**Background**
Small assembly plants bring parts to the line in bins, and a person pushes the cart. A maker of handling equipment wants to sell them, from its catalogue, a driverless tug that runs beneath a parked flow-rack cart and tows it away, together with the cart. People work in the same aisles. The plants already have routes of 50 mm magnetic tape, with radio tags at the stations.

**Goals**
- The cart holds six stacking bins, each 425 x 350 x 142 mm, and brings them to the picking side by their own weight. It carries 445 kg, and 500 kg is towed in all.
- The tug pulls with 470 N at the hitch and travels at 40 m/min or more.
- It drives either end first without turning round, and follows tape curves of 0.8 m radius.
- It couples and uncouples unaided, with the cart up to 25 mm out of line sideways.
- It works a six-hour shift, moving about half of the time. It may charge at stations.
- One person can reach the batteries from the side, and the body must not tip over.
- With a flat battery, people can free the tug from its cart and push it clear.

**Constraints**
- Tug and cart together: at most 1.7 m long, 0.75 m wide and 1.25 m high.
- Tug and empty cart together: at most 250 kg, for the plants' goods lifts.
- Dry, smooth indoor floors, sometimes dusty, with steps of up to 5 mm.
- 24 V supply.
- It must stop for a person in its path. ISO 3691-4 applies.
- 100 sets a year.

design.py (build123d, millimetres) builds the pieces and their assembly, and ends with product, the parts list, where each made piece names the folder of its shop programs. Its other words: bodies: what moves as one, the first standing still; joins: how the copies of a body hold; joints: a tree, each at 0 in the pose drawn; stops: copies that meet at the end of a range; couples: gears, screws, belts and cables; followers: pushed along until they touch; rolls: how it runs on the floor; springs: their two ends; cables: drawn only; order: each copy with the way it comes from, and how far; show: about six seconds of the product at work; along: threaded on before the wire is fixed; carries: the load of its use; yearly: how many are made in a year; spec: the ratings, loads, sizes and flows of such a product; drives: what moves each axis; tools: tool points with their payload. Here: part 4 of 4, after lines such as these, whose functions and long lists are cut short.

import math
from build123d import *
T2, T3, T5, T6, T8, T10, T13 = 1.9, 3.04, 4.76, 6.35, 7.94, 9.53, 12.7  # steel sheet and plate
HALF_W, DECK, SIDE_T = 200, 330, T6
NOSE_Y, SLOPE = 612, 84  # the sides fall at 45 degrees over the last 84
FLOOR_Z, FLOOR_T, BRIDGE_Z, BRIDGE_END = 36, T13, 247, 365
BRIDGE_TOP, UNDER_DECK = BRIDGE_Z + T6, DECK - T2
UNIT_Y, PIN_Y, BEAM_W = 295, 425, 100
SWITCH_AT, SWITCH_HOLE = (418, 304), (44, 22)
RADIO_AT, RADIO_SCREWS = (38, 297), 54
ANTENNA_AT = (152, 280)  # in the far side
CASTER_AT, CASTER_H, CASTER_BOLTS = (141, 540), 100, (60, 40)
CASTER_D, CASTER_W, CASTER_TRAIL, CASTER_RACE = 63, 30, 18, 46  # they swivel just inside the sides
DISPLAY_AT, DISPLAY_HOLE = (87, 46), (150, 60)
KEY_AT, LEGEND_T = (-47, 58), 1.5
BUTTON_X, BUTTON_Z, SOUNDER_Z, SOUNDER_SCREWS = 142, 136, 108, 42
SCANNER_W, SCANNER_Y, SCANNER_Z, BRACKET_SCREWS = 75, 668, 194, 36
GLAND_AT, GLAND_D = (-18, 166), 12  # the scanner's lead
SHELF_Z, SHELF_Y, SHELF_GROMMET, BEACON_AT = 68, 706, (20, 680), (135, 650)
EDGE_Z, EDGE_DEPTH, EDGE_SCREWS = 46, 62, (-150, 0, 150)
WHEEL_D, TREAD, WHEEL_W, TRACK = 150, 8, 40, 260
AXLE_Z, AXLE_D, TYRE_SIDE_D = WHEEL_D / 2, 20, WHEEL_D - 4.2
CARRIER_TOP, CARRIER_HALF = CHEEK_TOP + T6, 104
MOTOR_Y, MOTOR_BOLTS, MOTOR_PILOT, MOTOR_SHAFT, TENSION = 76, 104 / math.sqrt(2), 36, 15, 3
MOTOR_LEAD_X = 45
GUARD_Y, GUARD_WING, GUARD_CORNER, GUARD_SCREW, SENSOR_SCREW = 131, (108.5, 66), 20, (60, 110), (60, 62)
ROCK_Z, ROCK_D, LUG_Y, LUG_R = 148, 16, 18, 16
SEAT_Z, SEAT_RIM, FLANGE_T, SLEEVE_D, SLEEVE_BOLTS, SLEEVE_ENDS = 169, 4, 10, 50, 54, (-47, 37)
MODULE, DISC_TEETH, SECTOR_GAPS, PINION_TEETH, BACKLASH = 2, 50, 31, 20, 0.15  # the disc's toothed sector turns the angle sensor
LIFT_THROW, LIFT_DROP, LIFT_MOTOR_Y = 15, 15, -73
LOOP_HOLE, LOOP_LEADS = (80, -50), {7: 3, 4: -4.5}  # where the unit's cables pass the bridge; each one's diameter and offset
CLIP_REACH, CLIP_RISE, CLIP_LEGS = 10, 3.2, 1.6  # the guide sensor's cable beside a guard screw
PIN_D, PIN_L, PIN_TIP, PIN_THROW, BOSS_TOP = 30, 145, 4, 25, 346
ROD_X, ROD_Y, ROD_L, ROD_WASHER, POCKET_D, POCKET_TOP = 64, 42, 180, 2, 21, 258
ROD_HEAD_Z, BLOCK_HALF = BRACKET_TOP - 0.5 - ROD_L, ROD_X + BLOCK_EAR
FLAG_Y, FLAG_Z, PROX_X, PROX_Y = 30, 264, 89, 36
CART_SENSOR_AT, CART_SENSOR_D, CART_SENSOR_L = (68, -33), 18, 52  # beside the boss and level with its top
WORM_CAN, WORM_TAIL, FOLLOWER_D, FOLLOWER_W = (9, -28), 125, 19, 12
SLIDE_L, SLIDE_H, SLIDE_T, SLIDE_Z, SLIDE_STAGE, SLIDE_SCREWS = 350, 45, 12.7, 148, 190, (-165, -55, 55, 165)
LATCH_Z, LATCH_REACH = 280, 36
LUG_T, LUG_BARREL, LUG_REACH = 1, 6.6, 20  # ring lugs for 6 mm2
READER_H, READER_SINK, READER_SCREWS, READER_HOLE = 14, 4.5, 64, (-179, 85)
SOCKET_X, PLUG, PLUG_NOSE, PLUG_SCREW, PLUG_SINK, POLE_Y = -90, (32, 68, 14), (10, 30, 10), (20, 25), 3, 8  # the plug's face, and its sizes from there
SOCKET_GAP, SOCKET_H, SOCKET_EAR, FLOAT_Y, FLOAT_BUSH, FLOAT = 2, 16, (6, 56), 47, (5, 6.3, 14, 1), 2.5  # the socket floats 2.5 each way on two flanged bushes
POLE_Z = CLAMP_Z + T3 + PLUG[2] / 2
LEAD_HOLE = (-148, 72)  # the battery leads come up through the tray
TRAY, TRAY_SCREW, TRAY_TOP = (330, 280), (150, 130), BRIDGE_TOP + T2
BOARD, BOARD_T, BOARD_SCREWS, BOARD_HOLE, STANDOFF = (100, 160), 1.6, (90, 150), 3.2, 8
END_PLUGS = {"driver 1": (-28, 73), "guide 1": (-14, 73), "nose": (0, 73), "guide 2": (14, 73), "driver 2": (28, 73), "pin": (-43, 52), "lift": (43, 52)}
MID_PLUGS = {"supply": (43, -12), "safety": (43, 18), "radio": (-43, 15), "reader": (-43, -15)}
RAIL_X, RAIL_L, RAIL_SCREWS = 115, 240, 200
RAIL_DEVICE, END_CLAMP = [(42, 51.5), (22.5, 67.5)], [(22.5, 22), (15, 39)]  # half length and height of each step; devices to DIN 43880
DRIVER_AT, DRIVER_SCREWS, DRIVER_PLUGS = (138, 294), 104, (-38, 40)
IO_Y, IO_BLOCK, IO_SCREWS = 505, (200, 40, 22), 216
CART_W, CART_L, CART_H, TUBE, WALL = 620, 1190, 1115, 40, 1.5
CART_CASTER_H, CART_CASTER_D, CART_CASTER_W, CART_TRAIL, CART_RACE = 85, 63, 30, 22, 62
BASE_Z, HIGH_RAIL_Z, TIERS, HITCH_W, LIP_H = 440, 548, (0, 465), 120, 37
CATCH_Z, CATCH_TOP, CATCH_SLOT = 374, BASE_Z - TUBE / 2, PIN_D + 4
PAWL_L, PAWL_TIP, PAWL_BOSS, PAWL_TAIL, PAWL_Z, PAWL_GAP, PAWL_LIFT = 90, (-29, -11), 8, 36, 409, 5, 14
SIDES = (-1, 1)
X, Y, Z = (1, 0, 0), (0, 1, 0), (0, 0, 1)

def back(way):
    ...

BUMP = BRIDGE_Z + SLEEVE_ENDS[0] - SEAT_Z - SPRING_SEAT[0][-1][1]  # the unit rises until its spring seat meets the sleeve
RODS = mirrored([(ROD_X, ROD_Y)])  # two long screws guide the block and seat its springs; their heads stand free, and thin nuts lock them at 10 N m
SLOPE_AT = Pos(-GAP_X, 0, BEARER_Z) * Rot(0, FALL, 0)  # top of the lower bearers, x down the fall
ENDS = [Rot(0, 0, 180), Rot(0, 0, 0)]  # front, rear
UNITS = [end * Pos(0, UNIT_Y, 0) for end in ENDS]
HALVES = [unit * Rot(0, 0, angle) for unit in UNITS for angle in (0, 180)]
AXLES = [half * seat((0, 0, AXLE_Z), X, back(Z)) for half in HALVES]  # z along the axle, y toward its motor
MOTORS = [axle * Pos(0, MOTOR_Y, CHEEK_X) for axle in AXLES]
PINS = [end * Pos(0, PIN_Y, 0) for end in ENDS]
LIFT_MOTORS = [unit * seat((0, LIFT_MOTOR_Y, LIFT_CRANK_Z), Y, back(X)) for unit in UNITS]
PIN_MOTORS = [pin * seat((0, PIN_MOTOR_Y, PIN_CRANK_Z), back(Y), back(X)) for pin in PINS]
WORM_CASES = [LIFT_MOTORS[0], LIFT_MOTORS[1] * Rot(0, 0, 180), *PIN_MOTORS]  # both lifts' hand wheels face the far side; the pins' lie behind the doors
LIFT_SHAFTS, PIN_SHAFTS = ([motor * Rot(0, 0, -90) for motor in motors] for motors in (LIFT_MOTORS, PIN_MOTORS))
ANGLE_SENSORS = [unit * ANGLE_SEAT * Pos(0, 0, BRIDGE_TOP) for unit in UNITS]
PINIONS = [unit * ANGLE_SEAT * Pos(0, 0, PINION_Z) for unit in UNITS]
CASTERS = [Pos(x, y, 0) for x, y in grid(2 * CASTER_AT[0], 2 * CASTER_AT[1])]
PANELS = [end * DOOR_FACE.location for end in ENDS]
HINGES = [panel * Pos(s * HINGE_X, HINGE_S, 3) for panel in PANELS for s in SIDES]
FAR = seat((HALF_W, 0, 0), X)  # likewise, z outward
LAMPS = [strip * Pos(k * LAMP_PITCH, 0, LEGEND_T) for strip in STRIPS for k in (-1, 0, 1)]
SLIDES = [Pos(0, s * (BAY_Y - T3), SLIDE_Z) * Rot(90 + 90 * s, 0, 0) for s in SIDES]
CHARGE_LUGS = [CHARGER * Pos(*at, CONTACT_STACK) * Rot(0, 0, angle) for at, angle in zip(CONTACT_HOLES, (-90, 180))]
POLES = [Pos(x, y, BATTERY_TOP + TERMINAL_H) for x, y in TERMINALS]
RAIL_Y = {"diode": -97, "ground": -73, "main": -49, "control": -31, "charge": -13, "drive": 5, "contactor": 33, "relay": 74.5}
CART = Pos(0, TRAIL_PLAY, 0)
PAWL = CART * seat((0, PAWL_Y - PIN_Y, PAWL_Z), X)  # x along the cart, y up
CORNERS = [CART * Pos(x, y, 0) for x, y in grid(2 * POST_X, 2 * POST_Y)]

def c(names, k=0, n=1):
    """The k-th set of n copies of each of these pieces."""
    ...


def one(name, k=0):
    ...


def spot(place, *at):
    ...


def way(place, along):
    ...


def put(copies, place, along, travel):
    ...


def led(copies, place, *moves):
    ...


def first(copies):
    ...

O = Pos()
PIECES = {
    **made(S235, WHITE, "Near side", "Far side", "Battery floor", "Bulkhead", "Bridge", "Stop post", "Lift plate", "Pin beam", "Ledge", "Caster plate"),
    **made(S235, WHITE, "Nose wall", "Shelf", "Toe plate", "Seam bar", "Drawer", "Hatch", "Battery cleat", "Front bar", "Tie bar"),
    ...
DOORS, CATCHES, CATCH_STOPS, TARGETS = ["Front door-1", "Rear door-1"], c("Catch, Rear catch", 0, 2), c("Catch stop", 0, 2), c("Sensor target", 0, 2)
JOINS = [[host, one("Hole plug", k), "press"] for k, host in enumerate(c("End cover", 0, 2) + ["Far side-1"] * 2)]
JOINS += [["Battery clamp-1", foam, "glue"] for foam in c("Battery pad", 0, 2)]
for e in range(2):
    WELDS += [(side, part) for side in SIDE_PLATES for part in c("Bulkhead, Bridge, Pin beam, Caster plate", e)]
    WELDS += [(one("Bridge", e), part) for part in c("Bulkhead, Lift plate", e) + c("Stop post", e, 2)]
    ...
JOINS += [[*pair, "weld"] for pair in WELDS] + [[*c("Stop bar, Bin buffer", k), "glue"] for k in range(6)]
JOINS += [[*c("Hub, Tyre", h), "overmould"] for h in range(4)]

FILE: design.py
JOINS += [[one("Hub", h), outer, "press"] for h in range(4) for outer in c("Outer ring", h, 2)] + [[*c("Stop post, Stop buffer", k), "press"] for k in range(4)]
TRAY_NUTS = c("Standoff", 0, 6) + c("Rail nut", 0, 2)
JOINS += [["Tray-1", nut, "press"] for nut in TRAY_NUTS] + [["Battery clamp-1", post, "press"] for post in c("Cover post", 0, 4)]
RAIL_DEVICES = c("End clamp, Charge diode, Ground block, Main fuse, Control fuse") + c("Power fuse", 0, 2) + c("Contactor, Safety relay") + ["End clamp-2"]
JOINS += [["Rail-1", device, "clamp"] for device in RAIL_DEVICES]
JOINS += [["Display-1", DOORS[0], "snap"], ["Main switch-1", "Near side-1", "snap"], ["Handle-1", "Mid cover-1", "snap"]]
BIN_COPIES = c("Green bin", 0, 2) + ["Blue bin-1"] + c("Green bin", 0, 5)[2:]
JOINS += [[a_bin, rollers, "rests"] for k, a_bin in enumerate(BIN_COPIES) for rollers in c("Track rollers", k, 2)]
JOINS += [["Bar-1", "Green bin-2", "rests"], ["Bar-2", "Blue bin-1", "rests"]]

BODIES, JOINTS, STOPS, COUPLES, FOLLOWERS, SPRINGS, DRIVES, WHEELS = {"frame": ["Near side-1"]}, [], [], [], [], [], [], []


def link(name, kind, on, copies, place, at, axis, **more):
    """A body, and the joint of the same name that carries it."""
    BODIES[name] = copies
    JOINTS.append({"name": name, "type": kind, "on": on, "moves": name, "at": spot(place, *at), "axis": way(place, axis), **more})


BUTTONS = [c("Green button", 0, 4) + c("Red button") + c("Black button", 0, 4) + c("Key switch"), ["Green button-5", "Red button-2", "Black button-5"]]
LEGENDS = [c("Legend strip", 0, 3) + c("Key plate"), ["Legend strip-4"]]
LAMP_NUTS = [c("Lamp nut", 0, 9) + ["Lamp nut-13"], c("Lamp nut", 3, 3)]
END_NAMES = ("front", "rear")
WHEEL_NAMES = ("front right wheel", "front left wheel", "rear left wheel", "rear right wheel")
for e, end in enumerate(END_NAMES):
    unit, pin, post, carrier = UNITS[e], PINS[e], f"{end} unit", f"{end} carrier"
    # The thrust bearing's upper washer and the spring seat slide with the post but don't turn with it
    link(post, "turn-slide", "frame", c("Post, Thrust race, Thrust washer, Spring seat, Lift disc", e) + c("Disc screw", e, 3), unit, (0, 0, BRIDGE_Z), Z,
         range={"slide": [-LIFT_DROP, BUMP], "turn": [-90, 90]})
    link(carrier, "hinge", post, c("Carrier top, Axle, Axle tube, Rocking pin, Pin clip", e) + c("Inner ring, Guard screw, Sensor screw, Fender screw", e, 4) + c("Motor screw, Motor washer", e, 8) + c("Cable clip", e + 2, 2)
         + c("Cheek, Lug, Plate grommet, Spacer, End washer, Axle screw, Drive motor, Chain, Guard, Fender, Cable clip, Clip screw, Guide sensor", e, 2), unit, (0, 0, ROCK_Z), Y, range=[-3, 3], after={f"{end} lift crank": 180})
    link(f"{end} lift crank", "hinge", "frame", c("Worm shaft, Lift crank, Crank screw, Roller spacer, Roller, Lift roller screw", e), LIFT_MOTORS[e], (0, 0, 0), Z)
    link(f"{end} pinion", "hinge", "frame", c("Angle shaft, Sensor pinion, Pinion screw", e), PINIONS[e], (0, 0, 0), Z)
    link(f"{end} pin crank", "hinge", "frame", c("Worm shaft, Crank screw, Roller", e + 2) + c("Pin crank, Roller screw", e), PIN_MOTORS[e], (0, 0, 0), Z)
    link(f"{end} pin", "slide", "frame", c("Tow pin, Pin block, Block screw, Flag screw, Flag nut", e), pin, (0, 0, DECK), Z, range=[-2 * PIN_THROW, 0])
    # The door lies shut by its weight and a magnet. It opens until it meets the cart, and further without one
    link(f"{end} door", "hinge", "frame", [DOORS[e], *c("Knob, Knob screw", e), *c("Hinge flap", e, 2), *c("Flap screw, Flap nut", e, 4), *BUTTONS[e], *LEGENDS[e], *LAMP_NUTS[e]]
         + c("Display, Screen") * (e == 0), HINGES[2 * e], (0, 0, 0), back(X), range=[0, 103], holds_by="hand")
    STOPS += [{"joint": f"{post}.turn", "at": 90 * s, "between": [one("Lift disc", e), one("Stop buffer", 2 * e + (s > 0))]} for s in SIDES]
    STOPS += [{"joint": f"{post}.slide", "at": BUMP, "between": c("Spring seat, Sleeve", e)}]
    STOPS += [{"joint": carrier, "at": 3 * s, "between": c("Post, Carrier top", e)} for s in SIDES]
    FOLLOWERS += [{"joint": f"{post}.slide", "between": c("Lift disc, Roller", e), "pushed": True},
                  {"joint": f"{end} pin", "between": [one("Pin block", e), one("Roller", e + 2)], "toward": 1}]
    SPRINGS += [{"copy": one("Unit spring", e), "from": [post, spot(unit, 0, 0, SEAT_Z + SEAT_RIM)], "to": ["frame", spot(unit, 0, 0, BRIDGE_Z - FLANGE_T)]}]
    SPRINGS += [{"copy": spring, "from": ["frame", spot(pin, *at, ROD_HEAD_Z + ROD_WASHER)], "to": [f"{end} pin", spot(pin, *at, POCKET_TOP)]} for spring, at in zip(c("Pin spring", e, 2), RODS)]
    COUPLES += [{"follows": f"{end} pinion", "drive": f"{post}.turn", "ratio": -DISC_TEETH / PINION_TEETH, "between": c("Sensor pinion, Lift disc", e)}]
    DRIVES += [{"joint": f"{end} {name} crank", "by": c("Worm motor, Worm shaft", k), "rated": 12, "peak": 24, "speed": 90, "brake": True} for name, k in (("lift", e), ("pin", e + 2))]
    for h in (2 * e, 2 * e + 1):
        wheel, motor = WHEEL_NAMES[h], WHEEL_NAMES[h].replace("wheel", "motor")
        link(wheel, "hinge", carrier, c("Hub, Tyre, Wheel sprocket, Circlip", h) + c("Outer ring", h, 2) + c("Sprocket screw", h, 4), AXLES[h], (0, 0, TRACK / 2), Z)
        link(motor, "hinge", carrier, c("Drive shaft, Motor sprocket, Sprocket set screw", h), MOTORS[h], (0, 0, 0), Z)
        COUPLES += [{"follows": motor, "drive": wheel, "between": c("Motor sprocket, Wheel sprocket", h), "belt": one("Chain", h)}]
        # 0.32 N m at 3000 rpm through 15:1 and 2:1, at 85%; the drivers hold the motors' peak of 16 to 10, so that no caster lifts
        DRIVES += [{"joint": wheel, "by": c("Drive motor, Drive shaft", h), "rated": 8.1, "peak": 10, "speed": 600, "brake": True}]
        WHEELS += [[wheel, one("Tyre", h)]]

# The batteries run out 380 on their slides, in two stages. The units are lifted first, so that the whole weight stands on the casters and the body stays level;
# with the units down, or if someone leans on the drawer, its glide meets the floor and carries it.
FAR_SKIRT_SCREWS = c("Skirt screw", 3, 2)
DRAWER_PARTS = (c("Drawer, Hatch, Battery cleat, Front bar, Tie bar, Battery clamp, Link fuse, Terminal cover, Battery plug, Drawer glide, Glide nut")
                + c("Battery, Battery pad, Clamp pillar, Clamp screw, Plug screw, Terminal lug, Slide inner, Slide shim", 0, 2)
                + c("Terminal screw, Terminal washer, Cover post, Terminal cover screw", 0, 4) + c("Drawer screw", 0, 8) + ["Mid skirt-2", *FAR_SKIRT_SCREWS])
link("latch", "hinge", "frame", ["Latch arm-1"], FAR, (0, LATCH_Z, 0), Z, holds_by=["Latch-1", "Latch arm-1"])
link("front slide", "slide", "frame", ["Slide middle-1"], SLIDES[0], (0, 0, 0), X, range=[0, SLIDE_STAGE], after={"latch": 90, "drawer": SLIDE_STAGE, "rear slide": SLIDE_STAGE})
link("rear slide", "slide", "frame", ["Slide middle-2"], SLIDES[1], (0, 0, 0), X, range=[0, SLIDE_STAGE], after={"latch": 90, "drawer": SLIDE_STAGE})
link("drawer", "slide", "front slide", DRAWER_PARTS, SLIDES[0], (0, SLIDE_T, 0), X, range=[0, SLIDE_STAGE], after={"latch": 90})
STOPS += [{"joint": joint, "at": at, "between": c(pair, k)} for at in (0, SLIDE_STAGE)
          for joint, pair, k in (("front slide", "Slide middle, Slide outer", 0), ("rear slide", "Slide middle, Slide outer", 1), ("drawer", "Slide inner, Slide middle", 0))]

CART_FRAME = (c("Cart post, Foot, Foot nut, Long rail, Hoop", 0, 4) + c("Top bar, Cross bar, Lip, Side guide", 0, 2) + ["Hitch beam-1", *CATCHES, *CATCH_STOPS, *TARGETS]
              + c("Bearer, Stub", 0, 12) + c("Bin stop, Stop bar, Bin buffer", 0, 6) + c("Pawl pin, Pawl clip") + c("Pawl spacer", 0, 2))
# To couple, the tug raises both pins 350 short of their seats and creeps on: the funnels centre both ends of the cart, and the pawl falls in behind the
# front pin. It tows only while both pins report up and both cart sensors see their targets. To uncouple, it lowers the pins.
link("cart", "slide", "frame", CART_FRAME + c("Cart caster stem", 0, 4) + c("Track, Track rollers", 0, 12) + c("Track screw", 0, 24) + BIN_COPIES + c("Bar", 0, 2),
     CART, (0, 0, CATCH_Z), Y, range=[0, 1500], comes_out=True, after={"front pin crank": 180, "rear pin crank": 180})
link("pawl", "hinge", "cart", ["Catch pawl-1"], PAWL, (0, 0, 0), back(Z), range=[0, PAWL_LIFT])
STOPS += [{"joint": "pawl", "at": at, "between": ["Catch pawl-1", stop]} for at, stop in ((0, CATCH_STOPS[1]), (PAWL_LIFT, "Hitch beam-1"))]
for k in range(4):
    for owner, name, place, d, trail in (("frame", "Caster", CASTERS[k], CASTER_D, CASTER_TRAIL), ("cart", "Cart caster", CORNERS[k], CART_CASTER_D, CART_TRAIL)):
        fork, wheel = f"{name.lower()} {k + 1}", f"{name.lower()} wheel {k + 1}"
        link(fork, "hinge", owner, c(f"{name} fork", k), place, (0, 0, d + 8), Z)
        link(wheel, "hinge", fork, c(f"{name} wheel", k), place, (0, trail, d / 2), X)
        WHEELS += [[wheel, one(f"{name} wheel", k)]]


# ================================================================ order of assembly
def group(name, steps, place=None, along=None, travel=0):
    return [{"group": name, "steps": steps}, *([put(f"@{name}", place, along, travel)] if place else [])]

def frame_steps():
    steps = [first("Battery floor-1"), put("Near side-1", O, back(X), 20), put("Far side-1", O, X, 20), put(c("Bulkhead", 0, 2), O, Z, 300)]
    steps += [put(c(name, 0, 2), O, Z, travel) for name, travel in (("Caster plate", 240), ("Bridge", 100), ("Lift plate", 90), ("Pin beam", 20), ("Ledge", 20))]
    steps += [put(c("Stop post", 0, 4), O, Z, 20), put([*c("Loop grommet", 0, 4), "Floor grommet-1"], O, Z, 20), put(c("Signal block", 0, 2), O, Z, 230), put(c("Signal block screw", 0, 4), O, Z, 230)]
    steps += [put(c("Caster top, Caster fork, Caster wheel", k), O, back(Z), 110) for k in range(4)]
    return steps + [put(c("Caster screw", 0, 16), O, back(Z), 20)]


def worm_steps(k, motor, shaft, crank_copy, screw, *spacers):
    roller = [first(c("Roller", k)), put(screw, motor, Z, 36), *(put(spacer, motor, back(Z), 25) for spacer in spacers)]
    return [put(c("Worm motor, Worm shaft, Hand wheel", k), motor, back(Z), 25), put(c("Worm screw", k, 4), motor, Z, 20), put(crank_copy, motor, Z, 15),
            put(c("Crank screw", k), shaft, back(X), 10), *group(f"roller {k + 1}", roller, motor, Z, 14)]


def pin_steps(e):
    pin = PINS[e]
    slider = [first(one("Flag screw", e)), put(one("Flag nut", e), pin, back(X), 16), put(one("Pin block", e), pin, back(X), 14)]
    works = [first(one("Pin bracket", e)), put(c("Boss nut", e, 6), O, back(Z), 10), *worm_steps(e + 2, PIN_MOTORS[e], PIN_SHAFTS[e], *c("Pin crank, Roller screw", e)),
             put(c("Guide nut", e, 2), O, back(Z), 10), *group(f"block {e + 1}", slider, pin, back(Y), 110), put(c("Pin spring", e, 2), O, back(Z), 30),
             put(c("Guide washer", e, 2), O, back(Z), 10), put(c("Guide screw", e, 2), O, back(Z), 185),
             put(c("Limit switch", e, 2), pin, Y, 30), put(c("Switch nut", e, 2), pin, Y, 25)]
    boss = [first(one("Pin boss", e)), put(one("Pin bush", e), O, back(Z), 70), put(one("Wiper", e), O, Z, 10)]
    return [put(one("Cable shield", e), pin, Y, 280), put(c("Shield screw", e, 2), O, Z, 80),
            *group(f"pin works {e + 1}", works, pin, Y, 250), *group(f"boss {e + 1}", boss, O, Z, 70), put(c("Boss screw", e, 6), O, Z, 30),
            put(one("Tow pin", e), O, Z, 110), put(one("Block screw", e), O, back(Z), 40), put(one("Cart sensor", e), O, Z, 45), put(one("Cart sensor nut", e), O, Z, 25)]


def unit_steps(e):
    unit, pair = UNITS[e], (2 * e, 2 * e + 1)
    steps = [first(one("Carrier top", e)), put(c("Cheek", e, 2), O, back(Z), 20), put(c("Lug", e, 2), O, Z, 20), put(c("Plate grommet", e, 2), O, Z, 20),
             put(one("Axle tube", e), O, back(Z), 70), put(one("Axle", e), unit, X, 240)]
    for h in pair:
        axle, motor = AXLES[h], MOTORS[h]
        # The tyre is injected onto the hub in its mould
        wheel = [first(one("Hub", h)), {"put": c("Tyre", h), "in_place": "poured"}, *(put(c("Inner ring, Outer ring", k), axle, Z, 40) for k in (2 * h, 2 * h + 1)),
                 put(one("Circlip", h), axle, Z, 10), put(one("Wheel sprocket", h), axle, back(Z), 10), put(c("Sprocket screw", h, 4), axle, back(Z), 15)]
        guard = [first(one("Guard", h)), put(one("Guide sensor", h), HALVES[h], Y, 10), put(c("Sensor screw", h, 2), HALVES[h], back(Y), 15)]
        steps += [put(c("Drive motor, Drive shaft", h), axle, Y, 110), put(c("Motor washer", h, 4), axle, Z, 10), put(c("Motor screw", h, 4), axle, Z, 22), put(one("Motor sprocket", h), axle, Z, 22),
                  put(one("Sprocket set screw", h), motor, back(X), 8), put(one("Spacer", h), axle, Z, 70), *group(f"wheel {h + 1}", wheel, axle, Z, 70),
                  put(one("End washer", h), axle, Z, 10), put(one("Axle screw", h), axle, Z, 25), {"put": c("Chain", h), "in_place": "threaded"},
                  *group(f"guard {h + 1}", guard, HALVES[h], Y, 70), put(c("Cable clip", h) + c("Cable clip", h + 4), O, Z, 10), put(c("Guard screw", h, 2) + c("Clip screw", h), O, Z, 12),
                  put(one("Fender", h), O, Z, 30), put(c("Fender screw", h, 2), O, Z, 12)]
    steps += [put(one("Post", e), O, Z, 40), put(one("Rocking pin", e), unit, back(Y), 70), put(one("Pin clip", e), unit, back(X), 20),
              put(c("Thrust race, Thrust washer", e), O, Z, 130), put(one("Spring seat", e), O, Z, 130), put(one("Unit spring", e), O, Z, 130)]
    sleeve = [first(one("Sleeve", e)), put(one("Bush", 2 * e), O, back(Z), 30), put(one("Bush", 2 * e + 1), O, Z, 30)]
    return [*group(f"sleeve {e + 1}", sleeve, O, back(Z), 290), put(c("Sleeve screw", e, 4), O, Z, 20), *group(f"drive unit {e + 1}", steps, O, back(Z), 300),
            put(one("Lift disc", e), O, Z, 45), put(c("Disc screw", e, 3), O, Z, 25), put(c("Angle sensor, Angle shaft", e), O, Z, 80), put(c("Angle screw", e, 2), O, Z, 80),
            put(one("Sensor pinion", e), O, Z, 60), led(one("Pinion screw", e), PINIONS[e], (22, 0, 0), (0, 0, 70)), put(c("Stop buffer", e, 2), O, Z, 80)]


def battery_steps():
    """The tray with its socket, and the drawer that plugs into it."""
    contacts = [first("Charge plate-1"), put(c("Contact bush", 0, 4), O, X, 15), put(c("Charge contact", 0, 2), O, back(X), 10), put(c("Contact screw", 0, 4), O, back(X), 27),
                put(c("Charge lug", 0, 2), O, X, 15), *(put(c(name, 0, 4), O, X, 15) for name in ("Contact washer", "Conical washer", "Contact nut"))]
    socket = [first("Socket bracket-1"), put(["Battery socket-1", *c("Float bush", 0, 2)], O, X, 40), put(c("Socket screw", 0, 2), O, X, 15)]
    tray = [first("Tray-1"), put(c("Standoff", 0, 6) + c("Rail nut", 0, 2), O, back(Z), 15), put("Tray grommet-1", O, Z, 15),
            put("Rail-1", O, Z, 10), put(c("Rail screw", 0, 2), O, Z, 10), *(put(device, O, Y, 250) for device in RAIL_DEVICES),
            put("Controller-1", O, Z, 20), put(c("Board screw", 0, 6), O, Z, 10), *group("socket", socket, O, back(Z), 10), put(c("Socket bracket screw", 0, 2), O, Z, 10)]
    clamp = [first("Battery clamp-1"), put(c("Cover post", 0, 4), O, back(Z), 15), put("Battery plug-1", O, Z, 10), put(c("Plug screw", 0, 2), O, Z, 20),
             put(c("Battery pad", 0, 2), O, back(Z), 10)]
    drawer = [first("Drawer-1"), put(c("Battery cleat, Front bar, Tie bar"), O, Z, 110), put("Hatch-1", O, X, 10),
              *group("glide", [first("Drawer glide-1"), put("Glide nut-1", O, Z, 25)], O, back(Z), 25)]
    for k, slide in enumerate(SLIDES):
        drawer += [put(one("Slide shim", k), slide, back(Y), 20), put(c("Slide outer, Slide middle, Slide inner", k), slide, back(Y), 20), put(c("Drawer screw", k, 4), slide, Y, 10)]
    drawer += [put(c("Battery", 0, 2), O, Z, 210), put(c("Clamp pillar", 0, 2), O, Z, 150), *group("battery clamp", clamp, O, Z, 30), put("Link fuse-1", O, Z, 30), put(c("Clamp screw", 0, 2), O, Z, 170),
               put(c("Terminal lug", 0, 2), O, Z, 15), put(c("Terminal washer", 0, 4), O, Z, 15), put(c("Terminal screw", 0, 4), O, Z, 15),
               put("Terminal cover-1", O, Z, 20), put(c("Terminal cover screw", 0, 4), O, Z, 10)]
    return [*group("charging plate", contacts), led("@charging plate", O, (50, 0, 0), (0, 0, 220)), led(c("Charge screw", 0, 4), O, (50, 0, 0), (0, 0, 220)),
            put("Tag reader-1", O, back(Z), 40), put(c("Reader screw", 0, 2), O, back(Z), 30),
            led("Radio-1", O, (35, 0, 0), (0, 0, 60)), put(c("Radio screw", 0, 2), O, back(X), 18), put("Antenna-1", O, X, 15), put("Antenna nut-1", O, back(X), 10),
            *group("tray", tray, O, Z, 110), put(c("Tray screw", 0, 4), O, Z, 80), *group("battery drawer", drawer, O, X, 380),
            *(put(c("Slide screw", k, 4), slide, back(Y), 8) for k, slide in enumerate(SLIDES)), put(c("Latch, Latch arm"), O, X, 10)]


def driver_steps():
    return [*(led(one("Motor driver", k), ENDS[k // 2], (-12 * SIDES[k % 2], 0, 0), (0, 0, 80)) for k in range(4)), put(c("Driver screw", 0, 8), O, Z, 80),
            put("Main switch-1", O, back(X), 35), put(c("Hole plug", 1, 2), O, X, 10)]


def nose_steps(e):
    end = ENDS[e]
    steps = [first(one("Nose wall", e)), *(put(c("Nose nut", 2 * e + k, 4), end, (-s, 0, 0), 8) for k, s in enumerate(SIDES)), put(c("Bracket nut", e, 2), end, back(Y), 8),
             put(one("Console", e), O, Z, 20), put(one("Shelf", e), end, Y, 20), put(one("Toe plate", e), O, back(Z), 20), put(one("Door magnet", e), PANELS[e], Z, 8),
             put(one("Small grommet", e), O, Z, 12), put(one("Scanner gland", e), end, Y, 12), put(one("Gland nut", e), end, back(Y), 12),
             put(one("Safety edge", e), end, Y, 20), put(c("Edge screw", e, 3), end, back(Y), 15),
             put(one("Scanner bracket", e), end, Y, 10), put(c("Bracket screw", e, 2), end, Y, 10), put(one("Scanner", e), end, Y, 90),
             *(put(screw, end, (s, 0, 0), 12) for s, screw in zip(SIDES, c("Scanner screw", e, 2))),
             put(one("Sounder", e), end, back(Y), 10), put(c("Sounder screw", e, 4), end, Y, 14), put(one("Stop button", e), end, Y, 50),
             put(one("Button nut", 2 * e), end, back(Y), 45), led(one("Run lamp", e), end, (0, 0, 25), (0, 130, 0)), put(one("Button nut", 2 * e + 1), O, back(Z), 20)]
    return [*group(f"nose {e + 1}", steps, end, Y, 150), *(put(c("Nose screw", 2 * e + k, 4), end, (s, 0, 0), 12) for k, s in enumerate(SIDES)),
            put([one("Mid skirt", e), one("End skirt", 2 * e + 1)], end, X, 10), put(one("End skirt", 2 * e), end, back(X), 10)]


def cover_steps(e):
    panel = PANELS[e]
    steps = [first(DOORS[e]), put(c("Flap nut", e, 4), panel, back(Z), 8), put(LEGENDS[e], panel, Z, 10), put(BUTTONS[e], panel, Z, 35), put(LAMP_NUTS[e], panel, back(Z), 28), *[put(c("Display, Screen"), panel, Z, 35)] * (e == 0),
             put(one("Knob", e), panel, Z, 20), put(one("Knob screw", e), panel, back(Z), 14),
             *(put(c("Hinge leaf, Hinge flap", k), panel, Z, 10) for k in (2 * e, 2 * e + 1)), put(c("Flap screw", e, 4), panel, Z, 10)]
    cover = [first(one("End cover", e)), put(c("Hinge nut", e, 4), panel, back(Z), 8), put(one("Seam bar", e), O, back(Z), 10), put(one("Hole plug", e), O, Z, 10)]
    return [*group(f"cover {e + 1}", cover, O, Z, 90), put(c("Cover screw", e, 8)[2:], O, Z, 12), *group(f"door {e + 1}", steps, panel, Z, 50), put(c("Hinge screw", e, 4), panel, Z, 10)]


def cart_steps():
    steps = [first("Hitch beam-1"), *(put(parts, O, back(Z), 50) for parts in (CATCH_STOPS, CATCHES, TARGETS)), put(c("Cross bar", 0, 2), O, Z, 50)]
    steps += [put(c("Cart post", k, 2), O, (s, 0, 0), 20) for k, s in enumerate(SIDES)]
    for k in range(4):
        steps += group(f"foot {k + 1}", [first(c("Foot", k)), put(c("Foot nut", k), O, Z, 10)], O, back(Z), 20)
    steps += [put(c("Top bar", 0, 2), O, Z, 50)]
    steps += [put(one("Side guide", k), O, (0, s, 0), 50) for k, s in enumerate(SIDES)]
    for tier in range(2):
        steps += [put(one("Long rail", 2 * tier + k), O, (s, 0, 0), 50) for k, s in enumerate(SIDES)]
        steps += [put(c("Stub", tier, 6), O, Z, 20), put(c("Bearer", tier, 6), O, Z, 40), put(c("Hoop", tier, 2), O, Z, 20), put(c("Bin stop", tier, 3), O, Z, 40),
                  put(c("Stop bar", tier, 3), SLOPE_AT, Z, 35), put(c("Bin buffer", tier, 3), SLOPE_AT, back(X), 10), put(one("Lip", tier), O, Z, 20)]
    steps += [put("Catch pawl-1", O, back(Z), 50), put(c("Pawl spacer", 0, 2), O, back(Z), 50), put("Pawl pin-1", O, back(X), 50), put("Pawl clip-1", O, back(Z), 15)]
    steps += [put(c("Cart caster stem, Cart caster fork, Cart caster wheel", k), O, back(Z), 20) for k in range(4)]
    steps += [put(c("Track, Track rollers", k), SLOPE_AT, Z, 80) for k in range(12)] + [put(c("Track screw", 0, 24), SLOPE_AT, Z, 30)]
    return [*group("cart", steps, O, Z, 400), put(BIN_COPIES, SLOPE_AT, Z, 60), put(c("Bar", 0, 2), O, Z, 150)]


ORDER = frame_steps() + battery_steps()
for e in range(2):
    ORDER += worm_steps(e, LIFT_MOTORS[e], LIFT_SHAFTS[e], *c("Lift crank, Lift roller screw, Roller spacer", e)) + pin_steps(e) + unit_steps(e)
ORDER += driver_steps() + nose_steps(0) + nose_steps(1) + [put(c("Skirt screw", e, 6), end, X, 10) for e, end in enumerate(ENDS)]
ORDER += cover_steps(0) + cover_steps(1) + [put("Mid cover-1", O, Z, 20), put("Handle-1", O, Z, 20), put(c("Cover screw", 0, 2) + c("Cover screw", 4, 2), O, Z, 12)] + cart_steps()

# ================================================================ cables
RED, DARK, GREY, YELLOW = "red plastic", "black rubber", "grey plastic", "yellow plastic"


def route(place, *corners, body="frame"):
    return [(body, (place * Pos(*corner)).position) for corner in corners]


def cable(d, finish, corners):
    """A cable from the first point to the last, bent round those between with a radius of 3.2 d."""
    ways = [(b - a).normalized() for (_, a), (_, b) in zip(corners, corners[1:])]
    through = [(*corners[0], ways[0])]
    for (body, at), before, after in zip(corners[1:], ways, ways[1:]):
        reach = 3.2 * d * math.tan(math.radians(before.get_angle(after)) / 2)
        through += [(body, at - before * reach, before), (body, at + after * reach, after)]
    through += [(*corners[-1], ways[-1])]
    return {"d": d, "finish": finish, "through": [[body, *([round(v, 3) for v in vector] for vector in vectors)] for body, *vectors in through]}


BOARD_TOP, OVER_BOARD = TRAY_TOP + STANDOFF + BOARD_T, 300
INBOARD, OUTBOARD, LANES = RAIL_X - RAIL_DEVICE[0][0], RAIL_X + RAIL_DEVICE[0][0], (263, 272, 281, 290, 299)  # heights of the leads at the rail
DRIVER_Y, DRIVER_TOP, OVER_DRIVERS = DRIVER_AT[1] + DRIVER_PLUGS[0], BRIDGE_TOP + DRIVER_PLUGS[1], 318
IO_END, IO_FACE, IO_MID, IO_TOP = IO_BLOCK[0] / 2, IO_Y + IO_BLOCK[1] / 2, CASTER_H + T8 + IO_BLOCK[2] / 2, CASTER_H + T8 + IO_BLOCK[2]


def into(plug, across=None, z=OVER_BOARD):
    """Down into a plug of the controller; from an end, it first crosses the tray at that y."""
    x, y = {**END_PLUGS, **MID_PLUGS}[plug]
    return [(x, across, z)] * (across is not None) + [(x, y, z), (x, y, BOARD_TOP)]


def jumper(d, finish, face, start, end, lane):
    out, z = face + math.copysign(3.4 * d, face - RAIL_X), LANES[lane]
    return cable(d, finish, route(O, (face, start, z), (out, start, z), (out, end, z), (face, end, z)))


def supply_cables():
    (low, middle, high), (hole_x, hole_y) = LANES[:3], LEAD_HOLE
    plug, socket = SOCKET_X + PLUG[0], SOCKET_X - SOCKET_GAP - PLUG[0]
    minus, plus, lower, upper = ((lug * Pos(0, 4 - LUG_REACH, LUG_BARREL / 2)).position for lug in POLES[1::2] + CHARGE_LUGS)
    switch_x, (switch_y, switch_z) = 26 - HALF_W, SWITCH_AT
    diode, ground, main, control, charge, drive, contactor, relay = RAIL_Y.values()
    reader = [(0, 45, FLOOR_Z - READER_H / 2), (0, READER_HOLE[1], FLOOR_Z - 11), (*READER_HOLE, FLOOR_Z - 11), (*READER_HOLE, 283), (-70, READER_HOLE[1], 283), (-70, MID_PLUGS["reader"][1], 283)]
    (antenna_y, antenna_z), radio_x = ANTENNA_AT, SIDE_T + 11 - HALF_W

    def to_plug(lug, pole):
        """Up over the clamp's edge, and along between the clamp and the terminal cover."""
        return route(O, lug, lug - (0, 11, 0), (lug.X, lug.Y - 29, POLE_Z), (lug.X, pole, POLE_Z), (plug, pole, POLE_Z), body="drawer")

    def from_socket(pole, aside):
        return [(socket, pole, POLE_Z), *((hole_x + aside, *at) for at in ((pole, POLE_Z), (hole_y - aside, POLE_Z), (hole_y - aside, 274)))]

    return [
        cable(5, RED, to_plug(plus, -POLE_Y)),
        cable(5, DARK, to_plug(minus, POLE_Y)),
        cable(5, RED, route(O, *from_socket(-POLE_Y, -3), (-102, hole_y + 3, 274), (-102, -90.5, high), (INBOARD - 17, -90.5, high), (INBOARD - 17, main, high), (INBOARD, main, high))),
        cable(5, DARK, route(O, *from_socket(POLE_Y, 2), (-112, hole_y - 2, 274), (-112, ground - 11, low), (INBOARD, ground - 11, low))),
        cable(5, RED, route(O, lower, (lower.X, -68, lower.Z), (lower.X, -68, middle), (-140, diode, middle), (INBOARD, diode, middle))),
        cable(5, DARK, route(O, upper, (upper.X, upper.Y, middle), (-130, ground - 11, middle), (INBOARD, ground - 11, middle))),
        jumper(5, RED, OUTBOARD, diode, charge, 0), jumper(5, RED, INBOARD, charge, main, 0), jumper(5, RED, OUTBOARD, main, drive, 1), jumper(5, RED, OUTBOARD, drive, control, 2),
        jumper(5, RED, INBOARD, drive, contactor + 9, 2), jumper(5, DARK, INBOARD, ground + 9, contactor - 9, 1), jumper(4, YELLOW, INBOARD, contactor, relay, 3),
        cable(3, RED, route(O, (INBOARD, control, LANES[4]), (-154, control, switch_z), (-154, switch_y - 10, switch_z), (switch_x, switch_y - 10, switch_z))),
        cable(3, RED, route(O, (switch_x, switch_y + 10, switch_z), (-140, switch_y + 10, switch_z), (-140, MID_PLUGS["supply"][1], switch_z), *into("supply", z=switch_z))),
        cable(3, DARK, route(O, (INBOARD, ground + 9, LANES[3]), (INBOARD - 17, ground + 9, LANES[3]), *into("supply", z=LANES[3]))),
        cable(4, YELLOW, route(O, (INBOARD, relay + 10, LANES[4]), (INBOARD - 17, relay + 10, LANES[4]), *into("safety", z=LANES[4]))),
        cable(4, GREY, route(O, (SIDE_T + 22 - HALF_W, MID_PLUGS["radio"][1], RADIO_AT[1]), *into("radio", z=RADIO_AT[1]))),
        cable(3, DARK, route(O, (radio_x, RADIO_AT[0] + 40, 310), (radio_x, 110, 310), (-130, antenna_y, antenna_z), (HALF_W - 12, antenna_y, antenna_z))),
        cable(4, GREY, route(O, *reader, *into("reader", z=283))),
    ]


def drive_cables(e):
    """Drivers, motors and guide sensors of one unit. Their loops lie round the spring, within 98 of the swivel axis and behind the shield; the tow pin's block begins at 103."""
    end, unit, carrier, ahead = ENDS[e], UNITS[e], f"{END_NAMES[e]} carrier", SIDES[e]
    (hole_x, hole_y), aisle, clip_z = LOOP_HOLE, OUTBOARD + 24, CARRIER_TOP + CLIP_RISE
    gland, clip_x, sensor_y = (MOTOR_LEAD_X, -MOTOR_Y), GUARD_SCREW[0] + CLIP_REACH, -GUARD_Y - 12
    clipped = [(clip_x, y, z) for y, z in ((-35, clip_z), (-70, clip_z), (-90, clip_z + T3), (sensor_y, clip_z + T3), (sensor_y, SENSOR_SCREW[1] + 15))]
    cables = []
    for k, s in enumerate(SIDES):
        x, y, z = s * (DRIVER_AT[0] + 8), RAIL_Y["contactor"] + 9 * ahead, LANES[3 + (s < 0)]
        between = [(aisle, 112 * ahead, OVER_DRIVERS), (x, 112 * ahead, OVER_DRIVERS)] if s < 0 else [(aisle, 150 * ahead, z), (x, 210 * ahead, OVER_DRIVERS)]
        cables += [cable(7, DARK, route(O, (OUTBOARD, y, z), (aisle, y, z), *between, (x, DRIVER_Y * ahead, OVER_DRIVERS), (x, DRIVER_Y * ahead, DRIVER_TOP)))]
        x = s * (DRIVER_AT[0] + 24)
        cables += [cable(4, GREY, route(end, (x, DRIVER_Y, DRIVER_TOP), (x, DRIVER_Y, 310), (x, 124, 310), *into(f"driver {k + 1}", 124, 310)))]
        half, x, y = unit * Rot(0, 0, 90 - 90 * s), s * (DRIVER_AT[0] - 6), UNIT_Y + s * hole_y
        motor = route(end, (x, DRIVER_Y, DRIVER_TOP), (x, DRIVER_Y, OVER_DRIVERS), (s * (hole_x + LOOP_LEADS[7]), y, OVER_DRIVERS))
        z = 272 if s < 0 or e == 0 else 316  # under or over the lift motor
        guide = route(end, *into(f"guide {k + 1}")[::-1], (s * 86, 160, z), (s * 86, y - 35, z), (s * (hole_x + LOOP_LEADS[4]), y, z))
        for d, finish, start, bow, foot, on_carrier in (  # each loop is a U on its side, 230 long; the whole swivel and drop take 200
                (7, DARK, motor, (70, 22), 166, [(*gland, 160), (*gland, AXLE_Z + 40)]),
                (4, GREY, guide, (56, 22), 144, clipped)):
            cables += [cable(d, finish, start + route(half, (hole_x + LOOP_LEADS[d], hole_y, 222), (*bow, 218)) + route(half, (*bow, foot), *on_carrier, body=carrier))]
    return cables


def end_cables(e):
    """Worm motors, angle sensor, limit switches, cart sensor, nose and door of one end."""
    end, ahead, panel, door_body = ENDS[e], SIDES[e], PANELS[e], f"{END_NAMES[e]} door"
    lift = (end.inverse() * WORM_CASES[e] * Pos(100, WORM_CAN[0], WORM_CAN[1] - 23)).position
    pin, sensor = (PIN_MOTORS[1] * Pos(100, WORM_CAN[0] + 23, WORM_CAN[1])).position, (PINS[1] * Pos(*CART_SENSOR_AT, BOSS_TOP - CART_SENSOR_L)).position
    gland_x, gland_z = -GLAND_AT[0], GLAND_AT[1]
    tail, stop_y = NOSE_Y - 42, RAIL_Y["relay"] + 5 * ahead
    (lead_x, lead_y), angle = SHELF_GROMMET, (ANGLE_SENSORS[1] * Pos(0, 0, 10)).position
    cables = [
        cable(6, DARK, route(end, lift, (lift.X, 138, lift.Z), *into("lift", 138))),
        cable(6, DARK, route(end, pin, (pin.X, pin.Y, 200), (-187, pin.Y, 200), (-187, 380, 282), (-187, 121, 282), *into("pin", 121, 292))),
        cable(4, GREY, route(end, sensor, (sensor.X, sensor.Y, 272), (112, sensor.Y, 272), (112, 455, 272), (92, 462, IO_MID), (92, IO_Y - IO_BLOCK[1] / 2, IO_MID))),
        cable(5, GREY, route(end, (-IO_END, IO_Y - 10, IO_MID), (-172, IO_Y - 10, IO_MID), (-172, IO_Y - 10, 272), (-180, 400, 272), (-180, 131, 272), *into("nose", 131, 284))),
        cable(7, YELLOW, route(O, *((x, (IO_Y + 10) * ahead, z) for x, z in ((IO_END, IO_MID), (181, IO_MID), (181, 263))), (181, stop_y, 263), (OUTBOARD, stop_y, 263))),
        cable(4, YELLOW, route(end, (-BUTTON_X, tail, BUTTON_Z), (-BUTTON_X, tail - 20, BUTTON_Z), (-80, tail - 20, IO_MID), (-80, IO_FACE, IO_MID))),
        cable(4, GREY, route(end, (*BEACON_AT, SHELF_Z - 20), (*BEACON_AT, 33), (40, BEACON_AT[1], 38), (40, 574, 42), (40, 574, IO_MID), (40, IO_FACE, IO_MID))),
        cable(4, GREY, route(end, (angle.X - 13, angle.Y, angle.Z), (-94, angle.Y, angle.Z), (-94, 385, angle.Z), (-135, 470, 250), (-135, IO_Y - 8, 160), (-90, IO_Y - 8, 156), (-90, IO_Y - 8, IO_TOP))),
        cable(4, GREY, route(end, (0, NOSE_Y - T3 - 26, IO_MID), (0, IO_FACE, IO_MID))),
        cable(5, GREY, route(end, (gland_x, SCANNER_Y - 8, gland_z), (gland_x, IO_Y, gland_z), (gland_x, IO_Y, IO_TOP))),
        cable(4, DARK, route(end, *((lead_x, y, z) for y, z in ((SHELF_Y + 8, SHELF_Z), (SHELF_Y + 8, 84), (lead_y, 84), (lead_y, 42), (574, 42), (574, IO_MID), (IO_FACE, IO_MID))))),
    ]
    for y, z in ((IO_Y + 18, FLAG_Z), (IO_Y + 13, FLAG_Z - 2 * PIN_THROW)):
        cables += [cable(4, GREY, route(end, (PROX_X, PIN_Y + PROX_Y + 38, z), (PROX_X, y, z), (PROX_X, y, IO_TOP)))]
    devices = [(lamp, -24) for lamp in (LAMPS[:9], LAMPS[9:])[e]] + [(panel * Pos(*KEY_AT, LEGEND_T), -26), (panel * Pos(DISPLAY_AT[0] - 65, 28), -24)] * (e == 0)
    for k, (device, depth) in enumerate(devices):  # one loom, which leaves the door beside its hinge
        at, x = (panel.inverse() * device).position, 168 - 4 * k
        on_door = route(panel, (at.X, at.Y, at.Z + depth), (at.X, at.Y, -42), (-x, 108, -42), body=door_body)
        cables += [cable(4, GREY, on_door + route(end, (x, IO_Y - 70, 215), (x, IO_Y - 8, 166), (x - 72, IO_Y - 8, 162), (x - 72, IO_Y - 8, IO_TOP)))]
    return cables


# Rails
#   24 V battery: two 12 V blocks linked by a 50 A fuse, then the drawer's 75 A plug and the 32 A main fuse, in 6 mm2. Opening the drawer parts the plug.
#   24 V charge, 25 A fuse: from the side contacts, which a diode keeps dead until the charger touches them.
#   24 V drive, 25 A fuse and two-pole 63 A contactor: four drivers of 10 A (20 A peak), each on its own 2 x 2.5 mm2 lead. They are set to the
#     motors' 5.5 A, and to 6.8 A for a start, which is 10 N m a wheel; the gG fuses bear its 27 A. Straights and curves have the full pull.
#     The controller stops the tug when the angle sensors show both units more than 12 degrees to the same side, and it keeps to 20 m/min
#     unless a pair of tags, read outer one first, has freed the straight ahead; reversing cancels this.
#   24 V control, 12 A fuse and main switch, to the controller's plug-in fuses: 4 A for each worm motor (2 A), 2 A for each end's sensors and
#     controls (1 A at the front), 2.5 A for the stop circuit and the brakes (1.5 A), 1 A for processor, radio and tag reader (0.3 A).
#   5 V, 1 A: converter on the controller.
# Loads and inputs
#   Drive motors with their Hall sensors and brakes: one hybrid cable each from its driver, which the controller commands over isolated RS-485.
#   Brakes: fed from the safety relay's travel contact through a relay of the controller, two cores of each driver's signal cable and its through terminals.
#   Lift and pin motors with their cam switches: one four-core cable each from a fuse, a relay and two inputs of the controller.
#   Guide sensors, tag reader, radio and the signal block of each nose: 24 V and RS-485 from the controller, four cores each. Antenna: coaxial, from the radio.
#   Angle sensor, limit switches, cart sensor, scanner, run lamp, sounder, buttons, key switch and display: their own leads to the signal block of their end.
#   Safety relay: a yellow 18-core cable to the through terminals of each signal block. Stop buttons, edges and each scanner have inputs of their own.
#     Stop contact: a stop button or safety edge opens it and the travel contact, which cuts drives, brakes and the pin and lift relays. It stays open until
#       a door's black reset button is pressed and let go, with the contactor's mirror contact closed. The controller can't reset it.
#     Travel contact: feeds the contactor and the brakes. A scanner opens only this one, and it closes by itself 2 s after the field is clear.
#       The controller reads each contact on an input of its own, so it tells a passer-by from an emergency stop.
#     Fields: by the controller's lines AHEAD, ASTERN and DOCK the relay sets the leading scanner to 750 wide by 1000 long (the train stops in 700), or, at
#       a station's tag and 10 m/min, to 380 by 200, which passes between the cart's posts; the trailing scanner's field is empty. With neither
#       direction or both, the two scanners watch their large fields.
#   Brake release: the key switch opens the travel contact and feeds the brakes directly; pins and lifts still work.
#   Without any power: the hand wheel behind each door winds its pin down, and a 6 mm key through the far side winds each unit up, so the tug rolls on its casters.
CABLES = supply_cables() + [lead for e in range(2) for lead in drive_cables(e) + end_cables(e)]

product = {
    "name": "Two-way latent towing AGV with flow-rack cart",
    "yearly": 100,
    "pieces": PIECES,
    "bodies": BODIES,
    "joins": JOINS,
    "joints": JOINTS,
    "stops": STOPS,
    "couples": COUPLES,
    "followers": FOLLOWERS,
    "springs": SPRINGS,
    "drives": DRIVES,
    "tools": [{"on": "Hitch beam-1", "at": spot(CART, 0, 0, BASE_Z), "payload_kg": 445}],  # 500 kg towed, less the cart
    "carries": [{"on": c("Track", 0, 12), "newtons": 4400}],
    "cables": CABLES,
    "order": ORDER,
    "rolls": {"along": [0, -1, 0], "wheels": WHEELS},
    "show": [
        {"move": {"roll": 500}, "seconds": 1.5},
        {"move": {f"{end} pin crank": 180 for end in END_NAMES}, "seconds": 1},
        {"move": {"roll": 1300, "cart": 800}, "seconds": 1.5},
        {"move": {f"{end} unit.turn": -45 for end in END_NAMES}, "seconds": 0.7},
        {"move": {f"{end} unit.turn": 0 for end in END_NAMES}, "seconds": 0.7},
        {"move": {f"{end} lift crank": 180 for end in END_NAMES}, "seconds": 1},
    ],
    "spec": {"grams": 220000, "volts": 24, "size": [2 * (SHELF_Y + EDGE_DEPTH), CART_W + 30, None], "run_hours": 6,
             "loads": [{"on": "Tow pin-1", "newtons": 470, "way": [0, 1, 0], "at": spot(PINS[0], 0, 0, CATCH_Z)}]},
}
